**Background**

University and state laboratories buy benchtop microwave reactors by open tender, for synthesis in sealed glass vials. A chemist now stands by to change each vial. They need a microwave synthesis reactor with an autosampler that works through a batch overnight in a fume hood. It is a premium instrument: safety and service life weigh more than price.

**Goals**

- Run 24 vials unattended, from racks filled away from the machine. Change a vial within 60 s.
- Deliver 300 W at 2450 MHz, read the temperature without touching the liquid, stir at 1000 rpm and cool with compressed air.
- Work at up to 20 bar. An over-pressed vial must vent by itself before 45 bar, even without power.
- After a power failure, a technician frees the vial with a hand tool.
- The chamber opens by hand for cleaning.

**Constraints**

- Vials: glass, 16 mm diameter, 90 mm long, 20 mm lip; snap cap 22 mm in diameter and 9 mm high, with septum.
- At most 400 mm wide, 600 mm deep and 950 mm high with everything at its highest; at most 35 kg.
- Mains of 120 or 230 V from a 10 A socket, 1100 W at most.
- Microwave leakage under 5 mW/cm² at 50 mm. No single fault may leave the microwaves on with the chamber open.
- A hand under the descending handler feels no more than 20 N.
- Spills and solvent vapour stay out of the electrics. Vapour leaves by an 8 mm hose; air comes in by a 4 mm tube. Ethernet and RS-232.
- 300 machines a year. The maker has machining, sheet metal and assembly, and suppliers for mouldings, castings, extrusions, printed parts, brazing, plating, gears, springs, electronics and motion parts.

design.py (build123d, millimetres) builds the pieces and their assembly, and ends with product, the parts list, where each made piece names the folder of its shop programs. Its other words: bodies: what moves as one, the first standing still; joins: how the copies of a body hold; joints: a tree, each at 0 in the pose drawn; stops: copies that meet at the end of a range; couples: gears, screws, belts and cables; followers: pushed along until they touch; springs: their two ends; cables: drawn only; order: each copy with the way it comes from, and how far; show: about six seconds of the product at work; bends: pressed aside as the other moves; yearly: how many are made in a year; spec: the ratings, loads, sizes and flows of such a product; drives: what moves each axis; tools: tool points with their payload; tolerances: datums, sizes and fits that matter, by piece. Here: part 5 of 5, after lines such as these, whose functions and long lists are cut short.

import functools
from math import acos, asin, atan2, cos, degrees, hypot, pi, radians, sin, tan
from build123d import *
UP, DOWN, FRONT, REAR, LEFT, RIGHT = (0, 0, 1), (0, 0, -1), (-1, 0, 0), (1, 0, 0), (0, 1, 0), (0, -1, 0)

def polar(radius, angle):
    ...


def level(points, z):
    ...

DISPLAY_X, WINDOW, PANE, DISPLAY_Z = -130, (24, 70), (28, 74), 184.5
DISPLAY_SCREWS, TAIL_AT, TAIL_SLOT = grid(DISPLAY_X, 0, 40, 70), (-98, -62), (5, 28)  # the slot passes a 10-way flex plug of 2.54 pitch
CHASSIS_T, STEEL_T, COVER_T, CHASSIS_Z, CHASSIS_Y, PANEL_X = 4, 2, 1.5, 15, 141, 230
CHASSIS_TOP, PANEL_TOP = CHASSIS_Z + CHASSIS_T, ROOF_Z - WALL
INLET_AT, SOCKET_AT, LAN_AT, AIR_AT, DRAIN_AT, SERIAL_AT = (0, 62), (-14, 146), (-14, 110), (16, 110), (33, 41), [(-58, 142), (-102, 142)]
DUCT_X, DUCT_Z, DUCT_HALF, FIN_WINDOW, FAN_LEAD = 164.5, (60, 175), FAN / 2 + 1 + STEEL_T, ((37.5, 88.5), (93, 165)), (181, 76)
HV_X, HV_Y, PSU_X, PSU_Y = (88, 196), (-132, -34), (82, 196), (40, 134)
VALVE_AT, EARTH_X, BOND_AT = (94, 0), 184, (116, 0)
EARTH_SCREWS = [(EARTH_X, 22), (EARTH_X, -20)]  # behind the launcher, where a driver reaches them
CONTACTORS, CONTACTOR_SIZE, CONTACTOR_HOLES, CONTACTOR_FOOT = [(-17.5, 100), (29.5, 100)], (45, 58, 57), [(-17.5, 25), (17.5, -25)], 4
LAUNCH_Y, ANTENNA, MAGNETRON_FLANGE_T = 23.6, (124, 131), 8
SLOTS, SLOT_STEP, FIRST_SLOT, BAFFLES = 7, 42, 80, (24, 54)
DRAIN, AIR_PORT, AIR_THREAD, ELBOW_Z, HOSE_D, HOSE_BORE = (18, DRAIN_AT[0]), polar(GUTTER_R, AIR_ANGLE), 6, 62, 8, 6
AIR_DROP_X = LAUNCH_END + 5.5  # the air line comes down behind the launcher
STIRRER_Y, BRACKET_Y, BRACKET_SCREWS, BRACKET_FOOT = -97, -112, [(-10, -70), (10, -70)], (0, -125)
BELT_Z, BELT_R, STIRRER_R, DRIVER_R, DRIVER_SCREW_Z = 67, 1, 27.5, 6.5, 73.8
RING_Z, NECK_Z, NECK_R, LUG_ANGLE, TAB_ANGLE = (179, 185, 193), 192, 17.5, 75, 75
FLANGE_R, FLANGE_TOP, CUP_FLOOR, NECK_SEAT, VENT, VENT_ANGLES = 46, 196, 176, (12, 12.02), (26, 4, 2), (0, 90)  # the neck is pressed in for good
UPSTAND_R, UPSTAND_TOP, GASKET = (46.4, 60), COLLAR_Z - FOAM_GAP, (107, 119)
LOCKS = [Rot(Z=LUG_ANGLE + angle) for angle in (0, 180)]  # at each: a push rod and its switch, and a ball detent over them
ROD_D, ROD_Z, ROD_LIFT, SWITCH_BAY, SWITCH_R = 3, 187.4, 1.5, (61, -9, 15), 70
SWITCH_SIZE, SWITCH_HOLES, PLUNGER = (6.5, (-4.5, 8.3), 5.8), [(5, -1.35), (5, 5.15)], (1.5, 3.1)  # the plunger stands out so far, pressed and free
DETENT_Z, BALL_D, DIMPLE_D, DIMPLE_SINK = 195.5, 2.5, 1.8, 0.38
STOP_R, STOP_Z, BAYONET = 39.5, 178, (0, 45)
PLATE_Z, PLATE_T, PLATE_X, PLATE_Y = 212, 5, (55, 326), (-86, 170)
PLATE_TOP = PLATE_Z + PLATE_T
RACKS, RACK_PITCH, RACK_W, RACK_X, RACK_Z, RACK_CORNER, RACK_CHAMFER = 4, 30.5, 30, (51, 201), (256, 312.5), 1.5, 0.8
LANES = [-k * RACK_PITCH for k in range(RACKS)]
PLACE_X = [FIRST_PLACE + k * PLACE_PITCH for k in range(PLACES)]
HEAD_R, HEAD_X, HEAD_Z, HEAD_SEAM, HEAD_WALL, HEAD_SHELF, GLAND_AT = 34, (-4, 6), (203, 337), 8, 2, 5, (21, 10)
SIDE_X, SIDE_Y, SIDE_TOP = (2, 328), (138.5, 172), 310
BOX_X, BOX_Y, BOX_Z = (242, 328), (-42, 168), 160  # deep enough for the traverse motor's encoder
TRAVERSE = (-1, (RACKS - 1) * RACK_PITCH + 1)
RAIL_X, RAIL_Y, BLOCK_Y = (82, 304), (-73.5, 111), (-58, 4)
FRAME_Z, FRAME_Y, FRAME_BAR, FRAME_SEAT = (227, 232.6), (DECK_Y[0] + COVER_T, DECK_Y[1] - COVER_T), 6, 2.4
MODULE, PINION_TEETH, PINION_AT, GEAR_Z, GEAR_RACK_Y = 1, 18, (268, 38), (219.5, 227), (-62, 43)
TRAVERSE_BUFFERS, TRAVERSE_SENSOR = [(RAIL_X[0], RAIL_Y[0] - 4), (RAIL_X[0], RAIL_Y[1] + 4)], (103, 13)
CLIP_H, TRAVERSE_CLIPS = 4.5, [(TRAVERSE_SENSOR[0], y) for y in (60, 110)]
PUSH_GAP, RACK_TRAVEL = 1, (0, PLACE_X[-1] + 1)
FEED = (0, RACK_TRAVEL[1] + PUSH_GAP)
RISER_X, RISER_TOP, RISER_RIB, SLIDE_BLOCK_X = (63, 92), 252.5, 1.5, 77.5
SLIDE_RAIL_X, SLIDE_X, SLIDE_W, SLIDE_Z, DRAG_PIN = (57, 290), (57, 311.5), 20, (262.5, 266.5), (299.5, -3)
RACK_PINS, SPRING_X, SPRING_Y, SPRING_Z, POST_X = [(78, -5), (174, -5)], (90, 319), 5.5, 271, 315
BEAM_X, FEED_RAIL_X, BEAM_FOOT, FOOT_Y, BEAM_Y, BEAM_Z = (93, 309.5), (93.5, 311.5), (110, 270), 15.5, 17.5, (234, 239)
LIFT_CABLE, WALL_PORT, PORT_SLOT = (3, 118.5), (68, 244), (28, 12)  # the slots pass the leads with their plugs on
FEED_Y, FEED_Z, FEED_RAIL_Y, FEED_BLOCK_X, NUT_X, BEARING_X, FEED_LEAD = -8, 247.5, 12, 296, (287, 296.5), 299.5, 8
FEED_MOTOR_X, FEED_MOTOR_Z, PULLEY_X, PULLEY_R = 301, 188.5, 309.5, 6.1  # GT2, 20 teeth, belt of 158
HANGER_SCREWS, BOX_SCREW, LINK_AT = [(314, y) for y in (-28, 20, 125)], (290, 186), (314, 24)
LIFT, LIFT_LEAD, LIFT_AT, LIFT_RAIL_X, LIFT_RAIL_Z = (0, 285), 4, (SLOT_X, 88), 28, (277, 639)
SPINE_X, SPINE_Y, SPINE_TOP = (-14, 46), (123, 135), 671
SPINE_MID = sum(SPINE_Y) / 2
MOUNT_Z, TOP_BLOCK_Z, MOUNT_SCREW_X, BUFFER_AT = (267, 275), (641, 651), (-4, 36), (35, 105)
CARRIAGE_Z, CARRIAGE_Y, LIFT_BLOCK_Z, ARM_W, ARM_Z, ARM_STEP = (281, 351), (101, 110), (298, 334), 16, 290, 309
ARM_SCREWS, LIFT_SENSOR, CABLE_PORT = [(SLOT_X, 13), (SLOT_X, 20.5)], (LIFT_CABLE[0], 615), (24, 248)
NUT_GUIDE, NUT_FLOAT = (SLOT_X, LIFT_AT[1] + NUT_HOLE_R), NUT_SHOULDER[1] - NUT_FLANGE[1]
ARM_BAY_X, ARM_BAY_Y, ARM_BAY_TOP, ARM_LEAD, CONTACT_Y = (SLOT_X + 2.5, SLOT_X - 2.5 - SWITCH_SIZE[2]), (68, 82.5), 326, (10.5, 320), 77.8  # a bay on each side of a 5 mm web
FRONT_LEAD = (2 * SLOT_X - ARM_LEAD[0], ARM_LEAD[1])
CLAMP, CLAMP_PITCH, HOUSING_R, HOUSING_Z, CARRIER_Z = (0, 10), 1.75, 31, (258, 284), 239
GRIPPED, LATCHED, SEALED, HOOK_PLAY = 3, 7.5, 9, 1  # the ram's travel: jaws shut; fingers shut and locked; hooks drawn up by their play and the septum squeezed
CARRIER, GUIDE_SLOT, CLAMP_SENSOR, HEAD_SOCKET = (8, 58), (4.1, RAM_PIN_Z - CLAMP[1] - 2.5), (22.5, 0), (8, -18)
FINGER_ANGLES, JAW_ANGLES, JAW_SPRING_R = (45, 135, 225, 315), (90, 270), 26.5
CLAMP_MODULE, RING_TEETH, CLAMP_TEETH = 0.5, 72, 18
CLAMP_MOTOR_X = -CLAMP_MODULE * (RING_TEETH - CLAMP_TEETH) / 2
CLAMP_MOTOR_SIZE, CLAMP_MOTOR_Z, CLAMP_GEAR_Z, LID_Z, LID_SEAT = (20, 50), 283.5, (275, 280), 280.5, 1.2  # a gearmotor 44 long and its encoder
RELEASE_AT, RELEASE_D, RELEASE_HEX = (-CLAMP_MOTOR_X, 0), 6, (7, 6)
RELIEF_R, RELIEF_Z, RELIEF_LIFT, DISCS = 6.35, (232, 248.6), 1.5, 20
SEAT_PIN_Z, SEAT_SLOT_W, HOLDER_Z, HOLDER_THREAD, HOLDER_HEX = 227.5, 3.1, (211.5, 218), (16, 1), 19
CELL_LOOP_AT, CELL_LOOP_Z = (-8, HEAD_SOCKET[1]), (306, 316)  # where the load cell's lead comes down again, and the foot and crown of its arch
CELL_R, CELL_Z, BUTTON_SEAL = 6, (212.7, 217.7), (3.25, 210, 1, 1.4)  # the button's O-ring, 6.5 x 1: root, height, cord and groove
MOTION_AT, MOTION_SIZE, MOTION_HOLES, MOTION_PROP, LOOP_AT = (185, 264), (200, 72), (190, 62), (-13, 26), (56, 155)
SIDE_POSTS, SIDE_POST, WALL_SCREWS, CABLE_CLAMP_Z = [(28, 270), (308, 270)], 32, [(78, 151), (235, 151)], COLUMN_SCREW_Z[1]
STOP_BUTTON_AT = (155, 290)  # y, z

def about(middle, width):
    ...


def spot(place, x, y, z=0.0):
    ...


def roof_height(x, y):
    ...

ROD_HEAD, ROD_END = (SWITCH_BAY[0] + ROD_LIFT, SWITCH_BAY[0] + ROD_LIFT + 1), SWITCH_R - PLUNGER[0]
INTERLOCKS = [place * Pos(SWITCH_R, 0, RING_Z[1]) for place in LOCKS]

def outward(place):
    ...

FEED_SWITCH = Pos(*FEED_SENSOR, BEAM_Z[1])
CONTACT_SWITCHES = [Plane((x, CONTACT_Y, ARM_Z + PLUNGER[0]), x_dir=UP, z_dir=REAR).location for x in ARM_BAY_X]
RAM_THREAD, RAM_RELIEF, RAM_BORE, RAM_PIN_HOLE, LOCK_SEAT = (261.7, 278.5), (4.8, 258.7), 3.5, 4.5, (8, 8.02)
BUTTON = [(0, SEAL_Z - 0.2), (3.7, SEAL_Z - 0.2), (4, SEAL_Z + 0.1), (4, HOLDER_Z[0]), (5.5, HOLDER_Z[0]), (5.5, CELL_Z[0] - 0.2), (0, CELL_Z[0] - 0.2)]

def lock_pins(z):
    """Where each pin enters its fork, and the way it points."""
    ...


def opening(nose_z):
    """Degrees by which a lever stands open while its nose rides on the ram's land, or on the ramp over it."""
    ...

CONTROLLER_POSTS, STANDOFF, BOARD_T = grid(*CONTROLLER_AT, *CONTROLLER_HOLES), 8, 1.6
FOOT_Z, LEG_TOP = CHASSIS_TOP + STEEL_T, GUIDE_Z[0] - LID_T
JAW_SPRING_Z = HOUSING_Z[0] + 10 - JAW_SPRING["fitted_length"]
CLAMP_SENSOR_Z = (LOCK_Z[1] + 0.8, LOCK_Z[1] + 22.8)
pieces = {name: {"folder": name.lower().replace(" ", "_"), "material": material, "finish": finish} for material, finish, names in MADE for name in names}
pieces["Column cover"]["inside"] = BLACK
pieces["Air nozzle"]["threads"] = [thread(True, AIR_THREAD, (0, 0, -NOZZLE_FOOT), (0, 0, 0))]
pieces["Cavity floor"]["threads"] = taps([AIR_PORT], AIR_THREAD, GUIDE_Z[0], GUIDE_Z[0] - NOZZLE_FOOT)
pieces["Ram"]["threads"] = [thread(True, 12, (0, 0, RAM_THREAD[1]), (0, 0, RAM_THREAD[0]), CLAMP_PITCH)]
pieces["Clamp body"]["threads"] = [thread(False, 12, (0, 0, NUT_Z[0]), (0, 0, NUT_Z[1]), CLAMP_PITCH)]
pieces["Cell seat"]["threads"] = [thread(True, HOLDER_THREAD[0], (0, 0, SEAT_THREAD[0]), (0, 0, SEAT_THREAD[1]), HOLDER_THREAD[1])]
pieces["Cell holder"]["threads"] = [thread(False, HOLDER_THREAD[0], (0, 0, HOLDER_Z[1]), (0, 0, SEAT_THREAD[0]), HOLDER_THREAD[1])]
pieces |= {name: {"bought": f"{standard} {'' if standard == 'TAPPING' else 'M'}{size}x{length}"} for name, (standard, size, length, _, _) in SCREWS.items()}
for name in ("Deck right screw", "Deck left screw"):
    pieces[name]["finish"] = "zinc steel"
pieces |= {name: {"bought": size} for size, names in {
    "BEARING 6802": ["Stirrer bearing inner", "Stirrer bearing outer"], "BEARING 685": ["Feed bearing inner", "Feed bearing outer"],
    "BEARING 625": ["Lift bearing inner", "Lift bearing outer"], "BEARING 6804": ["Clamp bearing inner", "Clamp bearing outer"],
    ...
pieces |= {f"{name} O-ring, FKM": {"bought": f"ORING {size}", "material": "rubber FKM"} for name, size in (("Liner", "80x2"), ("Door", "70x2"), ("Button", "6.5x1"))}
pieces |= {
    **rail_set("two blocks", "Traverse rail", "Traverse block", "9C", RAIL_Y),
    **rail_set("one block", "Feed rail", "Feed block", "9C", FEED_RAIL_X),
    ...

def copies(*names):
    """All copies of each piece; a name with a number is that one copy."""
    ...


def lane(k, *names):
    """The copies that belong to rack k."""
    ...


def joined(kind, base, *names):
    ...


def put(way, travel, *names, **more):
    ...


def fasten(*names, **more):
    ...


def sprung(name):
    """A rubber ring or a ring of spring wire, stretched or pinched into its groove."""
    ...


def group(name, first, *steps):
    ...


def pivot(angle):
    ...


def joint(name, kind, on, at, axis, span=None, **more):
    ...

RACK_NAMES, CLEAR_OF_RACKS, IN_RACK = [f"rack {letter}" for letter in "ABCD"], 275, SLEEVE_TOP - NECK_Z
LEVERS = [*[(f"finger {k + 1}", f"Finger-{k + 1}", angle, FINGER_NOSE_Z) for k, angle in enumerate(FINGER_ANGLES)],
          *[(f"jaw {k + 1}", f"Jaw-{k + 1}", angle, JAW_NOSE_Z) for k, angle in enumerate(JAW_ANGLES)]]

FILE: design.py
bodies = {
    "frame": [],
    "traverse": copies("Traverse block", "Deck frame", "Deck frame screw", "Gear rack", "Gear rack screw", "Riser", "Riser screw", "Slide block", "Slide block screw", "Spring bar",
                       "Spring bar screw", "Bar anchor", "Return spring", "Deck cover", "Deck front", "Deck right screw", "Deck left screw"),
    "traverse rotor": copies("Traverse rotor", "Traverse pinion", "Pinion set screw, thread lock"),
    **{name: lane(k, "Slide rail", "Slide", "Slide rail screw", "Rack pin", "Drag pin", "Slide anchor", "Rack", "Sleeve") for k, name in enumerate(RACK_NAMES)},
    "feed": copies("Feed block", "Pusher", "Pusher screw", "Feed nut", "Feed nut set screw, thread lock"),
    "feed home plunger": copies("Feed home plunger"),
    "feed screw": copies("Feed lead screw", "Feed bearing inner", "Feed pulley-1", "Feed pulley set screw, thread lock"),
    "feed rotor": copies("Feed rotor", "Feed pulley-2", "Motor pulley set screw, thread lock"),
    "lift": copies("Lift block", "Lift arm", "Carriage screw", "Flag screw, thread lock", "Nut guide screw, thread lock", "Contact switch", "Contact switch screw", "Front contact screw", "Arm screw",
                   "Motor plate", "Head bush", "Motor plate screw", "Clamp motor", "Clamp motor screw, thread lock",
                   "Clamp housing", "Clamp bearing outer", "Carrier pin", "Finger carrier", "Carrier screw", "Jaw spring", "Collar spring", "Head front cover", "Head rear cover",
                   "Front cover screw", "Rear cover screw", "Cover stay screw", "Loop gland-2", "Loop gland nut-2", "Arm pin", "Head socket", "Clamp home switch", "Switch nut"),
    "lift screw": copies("Lift lead screw", "Lift bearing inner"),
    "lift nut": copies("Lift nut"),
    **{f"contact plunger {k}": [f"Contact plunger-{k}"] for k in (1, 2)},
    "clamp": copies("Ram", "Ram pin", "Lock plate", "Lock pin", "Seat pin", "Relief spring"),
    "relief": copies("Cell seat", "Load cell", "Button", "Button O-ring, FKM", "Cell holder"),
    "clamp body": copies("Clamp body", "Clamp bearing inner", "Gear cup", "Internal gear"),
    "clamp rotor": copies("Clamp motor shaft", "Clamp pinion-1"),
    "release spindle": copies("Release spindle", "Clamp pinion-2"),
    **{name: [copy, f"Pivot pin-{k + 1}", *[f"Jaw pad-{name[-1]}"] * name.startswith("jaw")] for k, (name, copy, _, _) in enumerate(LEVERS)},
    "stirrer": copies("Stirrer pulley", "Stirrer bearing outer", "Stirrer magnet"),
    "stirrer rotor": copies("Stirrer motor shaft", "Driver pulley", "Driver pulley set screw, thread lock"),
    "attenuator": copies("Attenuator", "Attenuator neck", "Cap seal"),
    **{f"{piece.lower()} {k}": [f"{piece}-{k}"] for piece in ("Detent ball", "Interlock rod", "Interlock plunger") for k in (1, 2)},
    "vial": copies("Vial", "Vial cap", "Stir bar"),
}

joins = [
    *[join for plate in ("Waveguide floor", "Waveguide lid") for join in joined("braze", plate, "Cavity wall", "Waveguide ring", "Launcher", "Launcher side", "Baffle")],
    *joined("braze", "Cavity wall", "Baffle"), *joined("braze", "Waveguide ring", "Baffle"), *joined("braze", "Launcher", "Magnetron flange"),
    *joined("weld", "Waveguide ring", "Launcher", "Launcher side"), *joined("weld", "Launcher", "Launcher side"),  # the outer wall's three upright seams, before brazing
    *joined("weld", "Deck cover", "Deck front"), *joined("glue", "Upper ring", "Well gasket"), *joined("glue", "Feed beam", "Feed buffer"), *joined("glue", "Motor plate", "Head socket"),
    *joined("press", "Spill cup", "Infrared window"), *joined("press", "Collar", "Screw cap"), *joined("press", "Drain hose", "Drain elbow", "Drain union"),
    *joined("press", "Attenuator", "Attenuator neck"), *joined("press", "Attenuator neck", "Cap seal"), *joined("press", "Lower ring", "Stop pin"),
    *joined("glue", "Top shell", "Keypad", "Display pane", "Collar gasket", "Curb gasket"), *joined("glue", "Lift motor mount", "Lift buffer-1"), *joined("glue", "Lift top block", "Lift buffer-2"),
    *joined("glue", "Jaw-1", "Jaw pad-1"), *joined("glue", "Jaw-2", "Jaw pad-2"), *joined("press", "Stirrer pulley", "Stirrer bearing outer", "Stirrer magnet"),
    *joined("press", "Rear panel", "Roof nut", "Spacer nut", "Panel nut", "Inlet nut"), *joined("press", "Motor hanger", "Box nut"), *joined("press", "Duct", "Duct nut"),
    *joined("press", "Upper ring", "Handler pin"), *joined("glue", "Base plate", "Plate clip"), *joined("glue", "Spine", "Spine clip"),
    *joined("press", "Base plate", "Rail pin", "Spine pin"), *joined("press", "Motor plate", "Arm pin", "Head bush"),
    *joined("press", "Board shelf", "Controller standoff", "Shelf nut"), *joined("press", "Board wall", "Motion standoff", "Cover standoff"),
    *joined("press", "Feed beam", "Feed bearing outer-1", "Feed bearing outer-2"), *joined("press", "Lift top block", "Lift bearing outer"),
    *joined("press", "Clamp housing", "Clamp bearing outer", "Carrier pin"), *joined("press", "Clamp body", "Clamp bearing inner", "Gear cup"), *joined("glue", "Gear cup", "Internal gear"),
    *joined("glue", "Clamp motor shaft", "Clamp pinion-1"), *joined("glue", "Release spindle", "Clamp pinion-2"), *joined("press", "Ram", "Ram pin", "Lock plate", "Seat pin"), *joined("press", "Lock plate", "Lock pin"),
    *joined("press", "Vial", "Vial cap"),  # the cap snaps over the lip
    *joined("rests", "Cavity floor", "Spill cup", "Liner"), *joined("rests", "Vial", "Stir bar"),
    *[[f"Pivot pin-{k + 1}", copy, "press"] for k, (_, copy, _, _) in enumerate(LEVERS)],
    *[join for k in range(RACKS) for join in (*joined("press", f"Slide-{k + 1}", *lane(k, "Rack pin", "Drag pin")), *joined("rests", f"Rack-{k + 1}", *lane(k, "Sleeve")), [f"Rack-{k + 1}", f"Slide-{k + 1}", "rests"])],
]

joints = [
    joint("traverse", "slide", "frame", (RAIL_X[0], 0, FRAME_Z[0]), LEFT, TRAVERSE),
    joint("traverse rotor", "hinge", "frame", (*PINION_AT, PLATE_Z), UP),
    joint("feed", "slide", "frame", (FEED_BLOCK_X, FEED_RAIL_Y, BEAM_Z[1]), FRONT, FEED, after={"lift": CLEAR_OF_RACKS}),
    joint("feed screw", "hinge", "frame", (BEARING_X, FEED_Y, FEED_Z), REAR),
    joint("feed rotor", "hinge", "frame", (FEED_MOTOR_X, FEED_Y, FEED_MOTOR_Z), REAR),
    *[joint(name, "slide", "traverse", (SLIDE_BLOCK_X, y, SLIDE_Z[0]), FRONT, RACK_TRAVEL, after={"lift": CLEAR_OF_RACKS, "traverse": -y}) for name, y in zip(RACK_NAMES, LANES)],
    joint("lift", "slide", "frame", (LIFT_RAIL_X, SPINE_Y[0], ARM_STEP), UP, LIFT),
    joint("lift screw", "hinge", "frame", (*LIFT_AT, MOUNT_Z[0]), UP),
    joint("lift nut", "slide", "lift", (*LIFT_AT, ARM_Z), DOWN, (0, NUT_FLOAT), holds_by="load"),  # the head's weight keeps the arm on it
    *[joint(f"contact plunger {k}", "slide", "lift", spot(place, 0, 0, ROD_Z - RING_Z[1]), UP, (PLUNGER[0] - PLUNGER[1], 0)) for k, place in enumerate(CONTACT_SWITCHES, 1)],
    joint("clamp", "slide", "lift", (0, 0, CARRIER_Z), DOWN, CLAMP, after={"lift": CLEAR_OF_RACKS}),
    joint("relief", "slide", "clamp", (0, 0, SEAT_PIN_Z), UP, (0, RELIEF_LIFT)),
    joint("clamp body", "hinge", "lift", (0, 0, 265), UP),
    joint("clamp rotor", "hinge", "lift", (CLAMP_MOTOR_X, 0, CLAMP_MOTOR_Z), UP),
    joint("release spindle", "hinge", "lift", (*RELEASE_AT, CLAMP_MOTOR_Z), UP),
    *[joint(name, "hinge", "lift", **pivot(angle), span=(0, round(opening(nose_z), 2))) for name, _, angle, nose_z in LEVERS],
    joint("stirrer", "hinge", "frame", (0, 0, BELT_Z), UP),
    joint("stirrer rotor", "hinge", "frame", (0, STIRRER_Y, BELT_Z), UP),
    joint("attenuator", "hinge", "frame", (0, 0, RING_Z[2]), UP, BAYONET, after={"lift": LIFT[1]}, holds_by=["Detent ball-1", "Attenuator-1"]),
    *[joint(f"{name} {k + 1}", "slide", "frame", spot(place, r, 0, z), outward(place), span) for k, place in enumerate(LOCKS) for name, r, z, span in (
        ("detent ball", UPSTAND_R[0], DETENT_Z, (0, 0.8)), ("interlock rod", UPSTAND_R[1], ROD_Z, (-ROD_LIFT, 0)), ("interlock plunger", SWITCH_R, ROD_Z, (PLUNGER[0] - PLUNGER[1], 0)))],
    joint("feed home plunger", "slide", "frame", spot(FEED_SWITCH, 0, 0, ROD_Z - RING_Z[1]), REAR, (PLUNGER[0] - PLUNGER[1], 0)),
    joint("vial", "slide", "attenuator", (0, 0, NECK_Z), UP, (0, CLEAR_OF_RACKS), comes_out=True, lifts_off=True, after={"lift": LIFT[1]}),
]

couples = [
    {"follows": "traverse rotor", "drive": "traverse", "ratio": 360 / (pi * MODULE * PINION_TEETH), "between": ["Traverse pinion-1", "Gear rack-1"]},
    {"follows": "feed screw", "drive": "feed", "ratio": 360 / FEED_LEAD, "between": ["Feed lead screw-1", "Feed nut-1"], "unit": True},
    {"follows": "feed rotor", "drive": "feed screw", "between": ["Feed pulley-2", "Feed pulley-1"], "belt": "Feed belt-1"},
    {"follows": "lift screw", "drive": "lift", "ratio": -360 / LIFT_LEAD, "between": ["Lift lead screw-1", "Lift nut-1"], "unit": True},
    {"follows": "clamp body", "drive": "clamp", "ratio": 360 / CLAMP_PITCH, "between": ["Clamp body-1", "Ram-1"]},
    {"follows": "clamp rotor", "drive": "clamp body", "ratio": RING_TEETH / CLAMP_TEETH, "between": ["Clamp pinion-1", "Internal gear-1"]},
    {"follows": "release spindle", "drive": "clamp body", "ratio": RING_TEETH / CLAMP_TEETH, "between": ["Clamp pinion-2", "Internal gear-1"]},
    {"follows": "stirrer rotor", "drive": "stirrer", "between": ["Driver pulley-1", "Stirrer pulley-1"], "belt": "Stirrer belt-1"},
]

order = [
    group("outer wall", "Waveguide ring", put(REAR, 10, "Launcher"), put(UP, 90, "Launcher side")),
    group("waveguide", "Waveguide floor", put(UP, 90, "Cavity wall"), *[put((*polar(1, angle), 0), 40, f"Baffle-{k + 1}") for k, angle in enumerate(BAFFLES)], put(UP, 90, "@outer wall"),
          put(UP, 10, "Waveguide lid"), put(LEFT, 10, "Magnetron flange")),
    {"put": ["Chassis-1"]}, put(UP, 10, "Pillar"), put(UP, 10, "Air valve", "Earth terminal-1", "Earth terminal-2", "Magnetron supply", "Low voltage supply", "Contactor"),
    *fasten("Pillar screw", "Valve screw", "Earth screw", "Supply screw", "Contactor screw"),
    group("stirrer pulley", "Stirrer pulley", put(UP, 12, "Stirrer magnet"), put(DOWN, 12, "Stirrer bearing outer-2", "Stirrer bearing inner-2"), put(DOWN, 6, "Stirrer bearing outer-1", "Stirrer bearing inner-1")),
    group("cavity floor", "Cavity floor", put(DOWN, 20, "Air fitting"), put(UP, 15, "Air nozzle"), sprung("Liner O-ring, FKM-1")),
    group("spill cup", "Spill cup", put(UP, 5, "Infrared window")),
    group("lower ring", "Lower ring", put(UP, 8, "Stop pin"), sprung("Liner O-ring, FKM-2"), sprung("Door O-ring, FKM")),
    group("upper ring", "Upper ring", put(UP, 10, "Handler pin"), put(UP, 5, "Well gasket")),
    group("attenuator", "Attenuator", put(UP, 55, "Attenuator neck"), put(UP, 20, "Cap seal")),
    group("applicator", "@waveguide", put(DOWN, 45, "@cavity floor"), *fasten("Floor screw"), put(DOWN, 25, "@stirrer pulley"), put(DOWN, 10, "Infrared sensor"), put(DOWN, 20, "Drain elbow"),
          put(UP, 95, "Liner"), put(UP, 95, "@spill cup"), put(UP, 15, "@lower ring"), *fasten("Lower ring screw"), put(UP, 10, "Door spring"), put(UP, 8, "Bushing"), put(UP, 5, "@upper ring"), *fasten("Upper ring screw"),
          put(UP, 60, "@attenuator", turn={"at": [0, 0, 0], "axis": list(UP), "angle": BAYONET[1]}),
          *[step for k, place in enumerate(LOCKS, 1) for step in (put(outward(place), 16, f"Detent-{k}", f"Detent ball-{k}"), put(outward(place), 20, f"Interlock rod-{k}"), put(outward(place), 8, f"Interlock spring-{k}"),
                                                                  put(outward(place), 18, f"Interlock switch-{k}", f"Interlock plunger-{k}"))], *fasten("Interlock screw"),
          put(DOWN, 5, "Earth terminal-3"), *fasten("Bonding screw"), put(DOWN, 10, "Leg", "Stirrer bracket"), *fasten("Leg screw"),
          put(UP, 25, "Stirrer motor", "Stirrer motor shaft"), *fasten("Stirrer motor screw, thread lock"), put(DOWN, 15, "Driver pulley"), *fasten("Driver pulley set screw, thread lock"),
          {"put": ["Stirrer belt-1"], "in_place": "wound"}, put(LEFT, 40, "Magnetron"), *fasten("Magnetron screw")),  # the endless belt is stretched over its pulleys
    put(UP, 200, "@applicator"), *fasten("Leg foot screw"),
    group("duct", "Duct", put(FRONT, 5, "Duct nut"), put(RIGHT, 6, "Duct grommet")),
    group("board shelf", "Board shelf", put(FRONT, 5, "Shelf nut"), put(DOWN, 10, "Controller standoff"), put(UP, 10, "Controller board"), *fasten("Controller screw")),
    group("rear panel", "Rear panel", put(DOWN, 5, "Roof nut", "Spacer nut"), put(UP, 5, "Panel nut"), put(FRONT, 5, "Inlet nut"),
          put(REAR, 35, "Mains inlet", "Handler socket", "Air union", "Drain union"), put(FRONT, 10, "Ethernet socket", "Serial socket"), *fasten("Port screw"), put(FRONT, 30, "Socket nut", "Union nut", "Drain nut"),
          put(FRONT, 30, "Fan"), put(REAR, 10, "Fan guard"), *fasten("Fan screw"), put(FRONT, 8, "Fan nut"), put(FRONT, 70, "@duct"), put(FRONT, 40, "@board shelf"), *fasten("Shelf screw")),
    put(UP, 170, "@rear panel"), *fasten("Panel screw"), {"put": ["Drain hose-1"], "in_place": "threaded"},
    put(DOWN, 170, "Lower shell"), put(DOWN, 10, "Foot"), *fasten("Foot screw"),
    group("top shell", "Top shell", put(UP, 5, "Keypad"), put(UP, 5, "Display pane"), put(DOWN, 10, "Display"), *fasten("Display screw")),
    put(UP, 60, "@top shell"), put(UP, 5, "Sealing washer"), *fasten("Roof screw", "Hatch screw"), put(UP, 20, "Collar gasket"), put(UP, 15, "Collar"), *fasten("Collar screw"), put(UP, 5, "Screw cap"),
    put(UP, 10, "Spacer"), put(UP, 5, "Curb gasket"),
    group("vial", "Vial", put(UP, 90, "Stir bar"), put(UP, 10, "Vial cap")), put(UP, 110, "@vial"),

    *[group(name, copy, put((*polar(1, angle + 90), 0), 8, f"Pivot pin-{k + 1}"), *[put((*polar(-1, angle), 0), 3, f"Jaw pad-{name[-1]}")] * name.startswith("jaw")) for k, (name, copy, angle, _) in enumerate(LEVERS)],
    group("clamp housing", "Clamp housing", put(DOWN, 12, "Clamp bearing outer", "Clamp bearing inner"), put(DOWN, 20, "Clamp body"), put(UP, 20, "Gear cup"), put(UP, 10, "Internal gear"), put(DOWN, 6, "Carrier pin")),
    group("clamp drive", "Motor plate", put(DOWN, 10, "Head bush"), put(UP, 6, "Arm pin", "Head socket"), put(UP, 16, "Clamp motor", "Clamp motor shaft"), *fasten("Clamp motor screw, thread lock"),
          put(UP, 20, "Release spindle"), put(DOWN, 8, "Clamp pinion-1", "Clamp pinion-2")),
    group("ram", "Ram", put(DOWN, 6, "Lock plate"), put(DOWN, 30, "Relief spring"), put(DOWN, 15, "Cell seat"), put(FRONT, 10, "Seat pin-1"), put(REAR, 10, "Seat pin-2")),
    group("button", "Button", sprung("Button O-ring, FKM")), group("cell holder", "Cell holder", put(UP, 12, "@button")),
    group("head", "Finger carrier", *[{"put": ["@" + name], "turn": {**pivot(angle), "angle": -12}, "path": [[0, 0, 3.5], [*polar(30, angle), 0]]} for name, _, angle, _ in LEVERS],
          put(UP, 5, "Jaw spring"), put(UP, 20, "@clamp housing"), *fasten("Carrier screw"),
          put(DOWN, 70, "Clamp home switch"), put(DOWN, 60, "Switch nut"), put(DOWN, 100, "@ram"), put(FRONT, 35, "Ram pin-1"), put(REAR, 35, "Ram pin-2"),
          *[put(way, 13, f"Lock pin-{k}") for k, (_, way) in enumerate(lock_pins(0), 1)],
          put(DOWN, 45, "Load cell"), put(DOWN, 45, "@cell holder"), sprung("Collar spring"), put(UP, 10, "@clamp drive"), *fasten("Motor plate screw")),
    group("lift arm", "Lift arm", *fasten("Flag screw, thread lock"), put(REAR, 10, "Contact switch-1", "Contact plunger-1"), *fasten("Contact switch screw"),
          put(FRONT, 10, "Contact switch-2", "Contact plunger-2"), *fasten("Front contact screw")),
    group("lift drive", "Lift motor mount", put(UP, 10, "Lift buffer-1"), put(DOWN, 395, "Lift motor", "Lift lead screw"), *fasten("Lift motor screw, thread lock"), put(UP, 375, "Lift nut"), put(UP, 395, "@lift arm"),
          put(DOWN, 17, "Nut guide screw, thread lock", aside={copy: [0, 0, -80] for copy in copies("Lift motor mount", "Lift buffer-1", "Lift motor", "Lift lead screw", "Lift motor screw, thread lock")})),
    group("top block", "Lift top block", put(UP, 6, "Lift bearing outer", "Lift bearing inner"), put(DOWN, 5, "Lift buffer-2")),
    group("head rear cover", "Head rear cover", put(UP, 10, "Loop gland-2"), put(DOWN, 10, "Loop gland nut-2")),
    group("column", "Spine", put(RIGHT, 10, "Lift rail", "Lift block-1", "Lift block-2"), *fasten("Lift rail screw", aside={"Lift block-1": [0, 0, 9], "Lift block-2": [0, 0, 24]}), put(RIGHT, 10, "Lift home switch", "Spine clip"), *fasten("Lift switch screw"),
          put(RIGHT, 20, "@lift drive"), *fasten("Mount screw"), *fasten("Carriage screw"), put(UP, 35, "@top block"), *fasten("Top block screw"),
          put(DOWN, 50, "@head"), *fasten("Arm screw"), put(FRONT, 50, "Head front cover"), {"put": ["@head rear cover"], "path": [[7, 0, 0], [0, 0, 140]]},
          *fasten("Front cover screw", "Rear cover screw", "Cover stay screw"),
          put(UP, 460, "Column cover"), put(REAR, 10, "Cable clamp"), *fasten("Column screw"), put(UP, 10, "Column cap"), *fasten("Column cap screw")),
    group("traverse drive", "Traverse pinion", put(DOWN, 14, "Traverse motor", "Traverse rotor"), *fasten("Pinion set screw, thread lock")),
    group("feed drive", "Motor hanger", put(LEFT, 5, "Box nut-1"), put(RIGHT, 5, "Box nut-2"), put(FRONT, 30, "Feed motor", "Feed rotor"), *fasten("Feed motor screw, thread lock"), put(REAR, 18, "Feed pulley-2"), *fasten("Motor pulley set screw, thread lock")),
    group("board wall", "Board wall", put(RIGHT, 35, "Motion standoff", "Cover standoff"), put(LEFT, 6, "Grommet")),
    group("handler", "Base plate", put(UP, 8, "Rail pin", "Spine pin"), put(UP, 10, "Traverse rail-1", "Traverse block-1", "Traverse block-2"), put(UP, 10, "Traverse rail-2", "Traverse block-3", "Traverse block-4"),
          *fasten("Traverse rail screw", aside={copy: [0, (18, -4)[k % 2], 0] for k, copy in enumerate(copies("Traverse block"))}),
          put(UP, 10, "Traverse buffer", "Traverse home switch", "Plate clip"), *fasten("Traverse switch screw"), put(DOWN, 20, "@traverse drive"), *fasten("Traverse motor screw, thread lock"),
          put(DOWN, 10, "@feed drive"), *fasten("Hanger screw, thread lock"), put(UP, 50, "@column"), *fasten("Spine screw"), put(UP, 10, "@board wall"), *fasten("Board wall screw"),
          put(LEFT, 30, "Motion board"), *fasten("Motion board screw")),
    put(UP, 50, "@handler"), *fasten("Handler screw"),

    group("deck frame", "Deck frame", put(DOWN, 10, "Gear rack"), *fasten("Gear rack screw")), put(UP, 20, "@deck frame"), *fasten("Deck frame screw"),
    group("feed beam", "Feed beam", put(UP, 20, "Feed buffer"), put(UP, 20, "Feed rail", "Feed block"),
          *fasten("Feed rail screw", aside={"Feed block-1": [-33, 0, 0]}), put(UP, 20, "Pusher"), *fasten("Pusher screw"),
          put(REAR, 12, "Feed bearing outer-1", "Feed bearing inner-1"), put(REAR, 7, "Feed bearing outer-2", "Feed bearing inner-2"),
          put(REAR, 15, "Bearing retainer"), *fasten("Retainer screw"), put(REAR, 12, "Feed home switch", "Feed home plunger"), *fasten("Feed switch screw")),
    put(UP, 30, "@feed beam"), *fasten("Beam screw"), {"put": copies("Feed lead screw", "Feed nut"), "path": [[-45, 0, 0], [0, 0, 30]]}, *fasten("Feed nut set screw, thread lock"),
    put(REAR, 18, "Feed pulley-1"), *fasten("Feed pulley set screw, thread lock"), {"put": ["Feed belt-1"], "in_place": "wound"},  # the endless belt goes on with the pulley
    *[group(f"slide {k + 1}", f"Slide-{k + 1}", put(UP, 10, *lane(k, "Rack pin", "Drag pin", "Slide anchor")), put(DOWN, 10, *lane(k, "Slide rail", "Slide block")),
            put(DOWN, 7, *lane(k, "Slide rail screw"), aside={f"Slide block-{k + 1}": [14, 0, 0]})) for k in range(RACKS)],
    group("slides", "Riser", *[put(UP, 10, f"@slide {k + 1}") for k in range(RACKS)], put(DOWN, 24, "Slide block screw")), put(UP, 30, "@slides"), *fasten("Riser screw"),
    put(UP, 40, "Spring bar"), *fasten("Spring bar screw"), put(UP, 10, "Bar anchor"), put(UP, 10, "Return spring"),
    group("deck cover", "Deck cover", put(FRONT, 10, "Deck front")),
    {"put": ["@deck cover"], "path": [[0, 0, 100]]}, *fasten("Deck right screw", "Deck left screw"),
    *[step for k in range(RACKS) for step in (group(RACK_NAMES[k], f"Rack-{k + 1}", *[put(UP, 25, *lane(k, "Sleeve")[first::2]) for first in (0, 1)]), put(UP, 30, "@" + RACK_NAMES[k]))],
    group("motor box", "Motor box", put(DOWN, 10, "Link gland"), put(UP, 10, "Link gland nut")), put(DOWN, 50, "@motor box"), *fasten("Box right screw", "Box left screw"),
    group("side cover", "Side cover", put(UP, 10, "Loop gland-1"), put(DOWN, 10, "Loop gland nut-1"), put(FRONT, 25, "Stop button"), put(REAR, 25, "Stop button nut")), put(LEFT, 40, "@side cover"), *fasten("Side cover screw"),
]

# Plugs on the boards, where they stand in the product: x and y on the controller, x and z on the motion board
CONTROLLER_PLUGS = {"supply": (194, -47), "magnetron fan": (181, -47), "supply fan": (171, -47), "valve": (161, -47), "magnetron supply": (146, -47), "interlock 1": (131, -47),
                    "cut-out": (119, -47), "infrared": (101, -56), "interlock 2": (101, -68), "display": (101, -82), "keypad": (101, -105), "stirrer": (116, -123),
                    "link": (203, -68), "ethernet": (203, -86), "serial 1": (180, -123), "serial 2": (195, -123), "contactor 1": (157, -123), "contactor 2": (137, -123)}
MOTION_PLUGS = {"link": (279, 250), "traverse": (258, 291), "feed": (218, 291), "lift": (178, 291), "head": (92, 264), "lift home": (118, 250), "traverse home": (132, 237), "feed home": (240, 237), "stop": (118, 285)}
PLUG_Z, PLUG_Y, CONTACTOR_Y = 172, 155, about(CONTACTORS[0][1], CONTACTOR_SIZE[1])


def lead(d, colour, *corners, body="frame"):
    """A cable along straight runs, with bends of a little over three diameters."""
    corners = [Vector(corner) for corner in corners]
    runs = [(b - a).normalized() for a, b in zip(corners, corners[1:])]
    points = [(corners[0], runs[0])]
    for corner, before, after in zip(corners[1:-1], runs, runs[1:]):
        setback = 3.1 * d * tan(radians(before.get_angle(after)) / 2)
        points += [(corner - before * setback, before), (corner + after * setback, after)]
    points.append((corners[-1], runs[-1]))
    return {"d": d, "finish": f"{colour} rubber", "through": [[body, list(at), list(way)] for at, way in points]}


def controller(plug, z):
    return (*CONTROLLER_PLUGS[plug], z), (*CONTROLLER_PLUGS[plug], PLUG_Z)


def switch_lead(place):
    return spot(place, SWITCH_SIZE[0], 2, 3), spot(place, 26, 2, 7)


def motion(plug, y=167):
    x, z = MOTION_PLUGS[plug]
    return (x, y, z), (x, PLUG_Y, z)


# Supply rails
#   Mains, 90-264 V 10 A: switched and fused in the inlet; to the low voltage supply, and through both contactors in series to the magnetron supply; earth to its own screw in the chassis, and on to the applicator.
#   Interlocks: each switch feeds the coil of its own contactor, the second through the magnetron's thermal cut-out, so either breaks the mains whatever the software does.
#     Monitor: a contactor can pull in only within 3 s of both mirror contacts being closed, and then holds itself. One that has welded or whose switch sticks so locks the other out.
#     The mirror contacts and each switch's break contact have inputs too.
#   4 kV 0.2 A and the filament: from the magnetron supply. Its enable relay is fed through the second switch and the cut-out, and switched by the controller.
#   24 V 6.5 A: low voltage supply to the controller, and on through the link to the motion board (4 A). 5 V 1 A and 3.3 V 0.5 A are made from it on each board.
# Controller: a low-side MOSFET each for the two fans, the air valve and the stirrer motor; inputs for the stirrer's encoder and the infrared sensor; keypad, display and data ports.
# Motion board: a 2 A stepper driver and an encoder input each for traverse, feed and lift; four home switch inputs; for the clamp motor a bridge that limits at 0.53 A, which is 900 N,
#   and an encoder input, by which the ram stops; the load cell's amplifier. The feed's driver is set to 0.75 A, half its motor's current.
#   The lift's rear contact switch cuts all three stepper drivers through a gate, and the front one takes off their 24 V by a relay of its own, unless the lift is set to go up.
#   The head's leads end in its socket, where the loop plugs in. There are no brakes. The stop button takes the 24 V off all drives by a relay; the mains switch cuts them too.
# Leads that pass a gland get their inner plug after they are threaded.
cables = [
    lead(5, "black", (202, -7, 52), (190, -7, 52), (170, -27, 47), (62, -27, 47), (62, 30, 47), (CONTACTORS[1][0], 56, 47), (CONTACTORS[1][0], CONTACTOR_Y[0], 47)),  # mains
    lead(5, "black", *level([(CONTACTORS[1][0], CONTACTOR_Y[1]), (CONTACTORS[1][0], 146), (CONTACTORS[0][0], 146), (CONTACTORS[0][0], CONTACTOR_Y[1])], 60)),
    lead(5, "black", (CONTACTORS[0][0], CONTACTOR_Y[0], 38), (CONTACTORS[0][0], 46, 38), (52, 30, 38), (52, -45, 38), (HV_X[0], -45, 38)),
    lead(5, "black", (202, 7, 52), (184, 7, 52), (184, PSU_Y[0], 52)),
    lead(2.5, "green", (202, 0, 41), (EARTH_X, 0, 41), (EARTH_X, EARTH_SCREWS[0][1] - 4, 20.4)),  # earth
    lead(2.5, "green", (EARTH_X - 4, EARTH_SCREWS[1][1], 20.4), (BOND_AT[0], EARTH_SCREWS[1][1], 20.4), (BOND_AT[0], EARTH_SCREWS[1][1], LEG_TOP - 1.4), (BOND_AT[0], -4, LEG_TOP - 1.4)),  # the applicator's own earth
    lead(6, "red", (156, HV_Y[1], 64), (156, 64, 64), (ANTENNA[0], 106, 64), (ANTENNA[0], 106, ANTENNA[1] - 35)),  # high voltage and filament
    lead(4, "black", (194, PSU_Y[0], 30), (194, -21, 30), (194, -21, 188), *controller("supply", 188)),
    lead(2.4, "black", (203, 44, FAN_LEAD[1]), (FAN_LEAD[0], 44, FAN_LEAD[1]), (FAN_LEAD[0], -27, FAN_LEAD[1]), (FAN_LEAD[0], -27, 184), *controller("magnetron fan", 184)),
    lead(2.4, "black", (212, -36, 124), (212, -36, 136), (171, -27, 136), (171, -27, 184), *controller("supply fan", 184)),
    lead(2.4, "black", (106, 0, 58), (124, 0, 58), (140, -27, 58), (161, -27, 58), (161, -27, 184), *controller("valve", 184)),
    lead(2.8, "grey", (146, -49.5, 114), (146, -49.5, 126), (146, -28.3, 142), (146, -28.3, 184), *controller("magnetron supply", 184)),
    lead(3, "grey", *switch_lead(INTERLOCKS[0]), (60, 75, 192), (100, 20, 192), (131, -20, 190), *controller("interlock 1", 190)),
    lead(3, "grey", *switch_lead(INTERLOCKS[1]), (76, -86, 194), *controller("interlock 2", 194)),
    *[lead(3.5, "grey", (x, y, CHASSIS_TOP + CONTACTOR_SIZE[2]), (x, y, 198), (CONTROLLER_PLUGS[plug][0], y, 198), *controller(plug, 198))
      for plug, (x, _), y in zip(("contactor 1", "contactor 2"), CONTACTORS, (126, 119))],
    lead(2.4, "grey", (119, 80, 171), (119, 80, 195), *controller("cut-out", 195)),
    lead(3, "grey", (0, -8.9, 48), (0, -36, 48), (78, -50, 48), (78, -50, 184), *controller("infrared", 184)),
    lead(3, "grey", (DISPLAY_X, -25, DISPLAY_Z - BOARD_T), (DISPLAY_X, -25, 170), (-50, -92, 186), (80, -92, 186), *controller("display", 186)),
    lead(0.5, "grey", (*TAIL_AT, roof_height(*TAIL_AT)), (*TAIL_AT, 190), (-45, -105, 182), *controller("keypad", 182)),
    lead(3, "black", (0, STIRRER_Y, LEG_TOP + 45), (0, STIRRER_Y, 150), (60, -123, 186), *controller("stirrer", 186)),
    lead(5, "black", (218, *SOCKET_AT), (201, *SOCKET_AT), (203, SOCKET_AT[0], 190), *controller("link", 190)),
    lead(3, "blue", (210, *LAN_AT), (187, *LAN_AT), (187, LAN_AT[0], 197), (187, -64, 197), *controller("ethernet", 197)),
    *[lead(3, "grey", (221, y, z), (x, y, z), (x, -145, z), (x, -145, 184), *controller(f"serial {k + 1}", 184)) for k, (y, z) in enumerate(SERIAL_AT) for x in [CONTROLLER_PLUGS[f"serial {k + 1}"][0]]],
    lead(4, "blue", (216, *AIR_AT), (AIR_DROP_X, *AIR_AT), (AIR_DROP_X, 20, 31), (140, 20, 31), (132, 0, 31), (VALVE_AT[0] + 22, 0, 31)),  # cooling air
    lead(4, "blue", (VALVE_AT[0] - 22, 0, 31), (60, 0, 31), (*AIR_PORT, 31), (*AIR_PORT, 62)),
    {"d": 6, "finish": "black rubber", "through": [["frame", list(at), list(way)] for at, way in [  # link between reactor and handler
        ((PANEL_X + 11, *SOCKET_AT), REAR), ((284, -32, 126), (0.6, -0.4, -1)), ((292, -56, 50), (-0.3, -0.1, -1)), ((276, -34, 14), (-0.3, 1, 0)), ((278, -4, 56), (0.3, 0.2, 1)),
        ((*LINK_AT, BOX_Z - 24), UP), ((*LINK_AT, BOX_Z + 8), UP)]]},
    lead(5, "black", (*LINK_AT, BOX_Z + 8), (*LINK_AT, 192), (309, 154, 192), (309, 154, MOTION_PLUGS["link"][1]), (MOTION_PLUGS["link"][0] + 4, 154, MOTION_PLUGS["link"][1])),
    lead(3.5, "black", (268, 59, 186), (268, 158, 186), (268, 158, 222), (258, 167, 250), *motion("traverse")),
    lead(3.5, "black", (295, 13, 186), (295, 158, 186), (284, 158, 222), (218, 167, 256), *motion("feed")),
    lead(3.5, "black", (25.8, 109, 244), (25.8, 167, 244), (90, 167, 258), (178, 167, 258), *motion("lift")),
    lead(3, "grey", (*LIFT_CABLE, LIFT_SENSOR[1] - 10), (*LIFT_CABLE, 262), (3, 113, 244), (22.2, 113, 244), (22.2, 165, 244), *motion("lift home", 165)),
    lead(3, "grey", *[(TRAVERSE_SENSOR[0], y, PLATE_TOP + CLIP_H) for y in (TRAVERSE_SENSOR[1] + 10, 127)], (WALL_PORT[0], 127, WALL_PORT[1]), (WALL_PORT[0], 165, WALL_PORT[1]), *motion("traverse home", 165)),
    lead(2, "grey", spot(FEED_SWITCH, SWITCH_SIZE[0], 2, 3), (323, 8, 237.5), (323, 8, 201), (323, 140, 201), (312, 161, 201), (312, 161, 230), (290, 165, 237), *motion("feed home", 165)),
    lead(3, "grey", *[(x, y, STOP_BUTTON_AT[1]) for x, y in ((SIDE_X[0] + 24, 155), (38, 155), (50, 165))], *motion("stop", 165)),
    lead(5, "black", (*LOOP_AT, SIDE_TOP - 8), (*LOOP_AT, MOTION_PLUGS["head"][1]), (MOTION_PLUGS["head"][0] - 4, 154, MOTION_PLUGS["head"][1])),
    {"d": 13, "finish": "black rubber", "through": [[body, list(at), list(way)] for body, at, way in [  # the head's loop, in its braided sleeve
        ("lift", (*GLAND_AT, HEAD_Z[1] - 8), UP), ("lift", (*GLAND_AT, HEAD_Z[1] + 28), UP), ("lift", (8, 4, 433), (-0.17, -0.08, 1)), ("lift", (4, 0, 490), (0.1, 0, 1)),
        ("lift", (40, 14, 551), (0.85, 0.6, 0.2)), ("frame", (68, 80, 513), (-0.05, 0.65, -0.8)), ("frame", (56.1, 116, CABLE_CLAMP_Z + 8), DOWN), ("frame", (56.1, 116, CABLE_CLAMP_Z - 8), DOWN),
        ("frame", (*LOOP_AT, SIDE_TOP + 28), DOWN), ("frame", (*LOOP_AT, SIDE_TOP - 8), DOWN)]]},
    {"d": 5, "finish": "black rubber", "through": [["lift", [HEAD_SOCKET[0] + 6, HEAD_SOCKET[1], ARM_Z + 15], [0.1, 0.7, 0.7]], ["lift", [*GLAND_AT, HEAD_Z[1] - 8], [0.1, 0.4, 0.9]]]},
    lead(2.4, "black", (CLAMP_MOTOR_X + 9.5, -3, 328), (4.5, -6, 328), (4.5, -6, 296), (4.5, HEAD_SOCKET[1] + 4, 296), body="lift"),
    {"d": 1.6, "finish": "grey rubber", "through": [[body, list(at), list(way)] for body, at, way in [  # the load cell's lead goes down with the ram, and draws on an arch over the motor plate
        ("relief", (0, 0, CELL_Z[1]), UP), ("relief", (0, 0, CELL_LOOP_Z[0]), UP), ("lift", (CELL_LOOP_AT[0] / 2, CELL_LOOP_AT[1] / 2, CELL_LOOP_Z[1]), (*CELL_LOOP_AT, 0)),
        ("lift", (*CELL_LOOP_AT, CELL_LOOP_Z[0]), DOWN), ("lift", (*CELL_LOOP_AT, ARM_Z + 10), DOWN), ("lift", (HEAD_SOCKET[0] - 10, HEAD_SOCKET[1], ARM_Z + 4), REAR)]]},
    lead(2, "grey", (ARM_LEAD[0], CONTACT_Y - 2, ARM_Z + PLUNGER[0] + SWITCH_SIZE[0]), *[(x, y, ARM_LEAD[1]) for x, y in ((ARM_LEAD[0], CONTACT_Y - 2), (ARM_LEAD[0], 22), (0.5, 8), (0.5, HEAD_SOCKET[1]))],
         (0.5, HEAD_SOCKET[1], ARM_Z + 15), body="lift"),
    lead(2, "grey", (FRONT_LEAD[0], CONTACT_Y - 2, ARM_Z + PLUNGER[0] + SWITCH_SIZE[0]), (FRONT_LEAD[0], CONTACT_Y - 2, FRONT_LEAD[1]), (FRONT_LEAD[0], 26, FRONT_LEAD[1]),
         (0.5, 12, 323), (0.5, -4, 323), (3.5, HEAD_SOCKET[1], 323), (3.5, HEAD_SOCKET[1], ARM_Z + 15), body="lift"),
    lead(2.4, "grey", (*CLAMP_SENSOR, CLAMP_SENSOR_Z[1]), (*CLAMP_SENSOR, 253.6), (35, 0, 256), (33.5, -9, 266), (33.5, -9, 297), (26, HEAD_SOCKET[1], 297), (HEAD_SOCKET[0] + 10, HEAD_SOCKET[1], 297), body="lift"),
]

product = {
    "name": "Microwave synthesis reactor with vial autosampler",
    "yearly": 300,
    "pieces": pieces,
    "bodies": bodies,
    "joins": joins,
    "joints": joints,
    "stops": [*[{"joint": "attenuator", "at": angle, "between": ["Attenuator-1", f"Stop pin-{k}"]} for k, angle in enumerate(BAYONET, 1)],
              *[{"joint": f"interlock rod {k}", "at": -ROD_LIFT, "between": [f"Interlock rod-{k}", "Upper ring-1"]} for k in (1, 2)],
              {"joint": "lift nut", "at": 0, "between": ["Lift nut-1", "Lift arm-1"]}, {"joint": "lift nut", "at": NUT_FLOAT, "between": ["Lift nut-1", "Nut guide screw, thread lock-1"]},
              {"joint": "relief", "at": 0, "between": ["Cell seat-1", "Seat pin-1"]}, {"joint": "relief", "at": RELIEF_LIFT, "between": ["Cell seat-1", "Ram-1"]}],
    "couples": couples,
    "followers": [*[{"joint": name, "between": [f"Slide rail-{k + 1}", "Pusher-1"], "toward": -1} for k, name in enumerate(RACK_NAMES)],
                  *[{"joint": name, "between": [copy, "Ram-1"], "toward": 1} for name, copy, _, _ in LEVERS],
                  *[{"joint": f"{piece.lower()} {k}", "between": [f"{piece}-{k}", cam], "toward": -1} for k in (1, 2)
                    for piece, cam in (("Detent ball", "Attenuator-1"), ("Interlock rod", "Attenuator-1"), ("Interlock plunger", f"Interlock rod-{k}"))],
                  {"joint": "feed home plunger", "between": ["Feed home plunger-1", "Feed block-1"], "toward": -1},
                  *[{"joint": f"contact plunger {k}", "between": [f"Contact plunger-{k}", "Lift nut-1"], "toward": -1} for k in (1, 2)]],
    "springs": [*[{"copy": f"Return spring-{k + 1}", "from": [RACK_NAMES[k], [SPRING_X[0] + 2, y + SPRING_Y, SPRING_Z]], "to": ["traverse", [SPRING_X[1] - 2, y + SPRING_Y, SPRING_Z]]} for k, y in enumerate(LANES)],
                *[{"copy": f"Jaw spring-{k + 1}", "from": [f"jaw {k + 1}", [*polar(JAW_SPRING_R, angle), JAW_SPRING_Z]], "to": ["lift", [*polar(JAW_SPRING_R, angle), HOUSING_Z[0] + 10]]} for k, angle in enumerate(JAW_ANGLES)],
                *[{"copy": f"Interlock spring-{k}", "from": [f"interlock rod {k}", list(spot(place, ROD_HEAD[1], 0, ROD_Z))], "to": ["frame", list(spot(place, SWITCH_R, 0, ROD_Z))]} for k, place in enumerate(LOCKS, 1)],
                {"copy": "Relief spring-1", "from": ["relief", [0, 0, RELIEF_Z[0]]], "to": ["clamp", [0, 0, RELIEF_Z[1]]]}],
    "bends": [*[["Collar spring-1", f"Finger-{k + 1}"] for k in range(len(FINGER_ANGLES))], ["Door spring-1", "Attenuator-1"]],
    "drives": [{"joint": "traverse", "by": copies("Traverse motor", "Traverse rotor"), "rated": 28, "peak": 40, "speed": 100},
               {"joint": "feed", "by": copies("Feed motor", "Feed rotor"), "rated": 35, "peak": 70, "speed": 100},
               {"joint": "lift", "by": copies("Lift motor", "Lift lead screw"), "rated": 100, "peak": 220, "speed": 60},
               {"joint": "clamp", "by": copies("Clamp motor", "Clamp motor shaft"), "rated": 465, "peak": 900, "speed": 1},
               {"joint": "stirrer", "by": copies("Stirrer motor", "Stirrer motor shaft"), "rated": 0.02, "peak": 0.06, "speed": 7200}],
    "tools": [{"on": "Button-1", "at": [0, 0, BUTTON[0][1]], "payload_kg": 0.1}],  # the two jaws carry the load, by the cap under this point
    "cables": cables,
    "order": order,
    "show": [{"move": {"clamp": LATCHED}, "seconds": 0.4}, {"move": {"clamp": SEALED, "lift": HOOK_PLAY}, "seconds": 0.2}, {"move": {"stirrer": 720}, "seconds": 0.6, "steady": True},
             {"move": {"clamp": LATCHED, "lift": 0}, "seconds": 0.2}, {"move": {"clamp": GRIPPED}, "seconds": 0.3},
             {"move": {"lift": CLEAR_OF_RACKS, "vial": CLEAR_OF_RACKS}, "seconds": 1.3}, {"move": {"traverse": -LANES[2]}, "seconds": 0.7}, {"move": {"feed": PLACE_X[3] + PUSH_GAP}, "seconds": 1},
             {"move": {"lift": IN_RACK, "vial": IN_RACK}, "seconds": 0.8}, {"move": {"clamp": 0}, "seconds": 0.3}, {"move": {"lift": CLEAR_OF_RACKS}, "seconds": 0.7}],
    "tolerances": {**{name: {"general": "ISO 2768-mK", "features": [{"at": [r, 0, z], "size": "JS6"}]} for name, r, z in [  # the press fits in the clamp and the attenuator
        ("Gear cup", 9.98, 272), ("Clamp body", 10, 272), ("Ram", LOCK_SEAT[1], 223), ("Attenuator", NECK_SEAT[0], 168), ("Attenuator neck", NECK_SEAT[1], 168)]},
                   **{name: {"general": "ISO 2768-mK", "features": [{"at": [0, r, 282.5], "size": size}]} for name, r, size in (("Motor plate", 24.98, "h7"), ("Clamp housing", 25, "H7"))},  # the plate's spigot
                   "Spine": {"general": "ISO 2768-mK", "datums": [[LIFT_RAIL_X + 8, SPINE_Y[0], 440], [SPINE_X[1] - 4, SPINE_MID, PLATE_TOP]],  # the foot is milled square to the rail's face
                             "features": [{"at": [SPINE_X[1] - 4, SPINE_MID, PLATE_TOP], "place": 0.025, "ra": 1.6}]}},
    "spec": {"size": [519, 362, 674], "grams": 30800, "volts": 230, "watts": 1100,
             "flows": [{"of": "air", "bar": 1.7, "in": [*AIR_PORT, 64], "out": [PANEL_X + 14, *DRAIN_AT], "bore": 2},
                       {"of": "air", "bar": 1, "in": [VENT[0] / 2 - 1.5, 0, NECK_Z - 1], "out": [PANEL_X + 14, *DRAIN_AT], "bore": 0.5}]},  # cooling air; what the vial vents
}
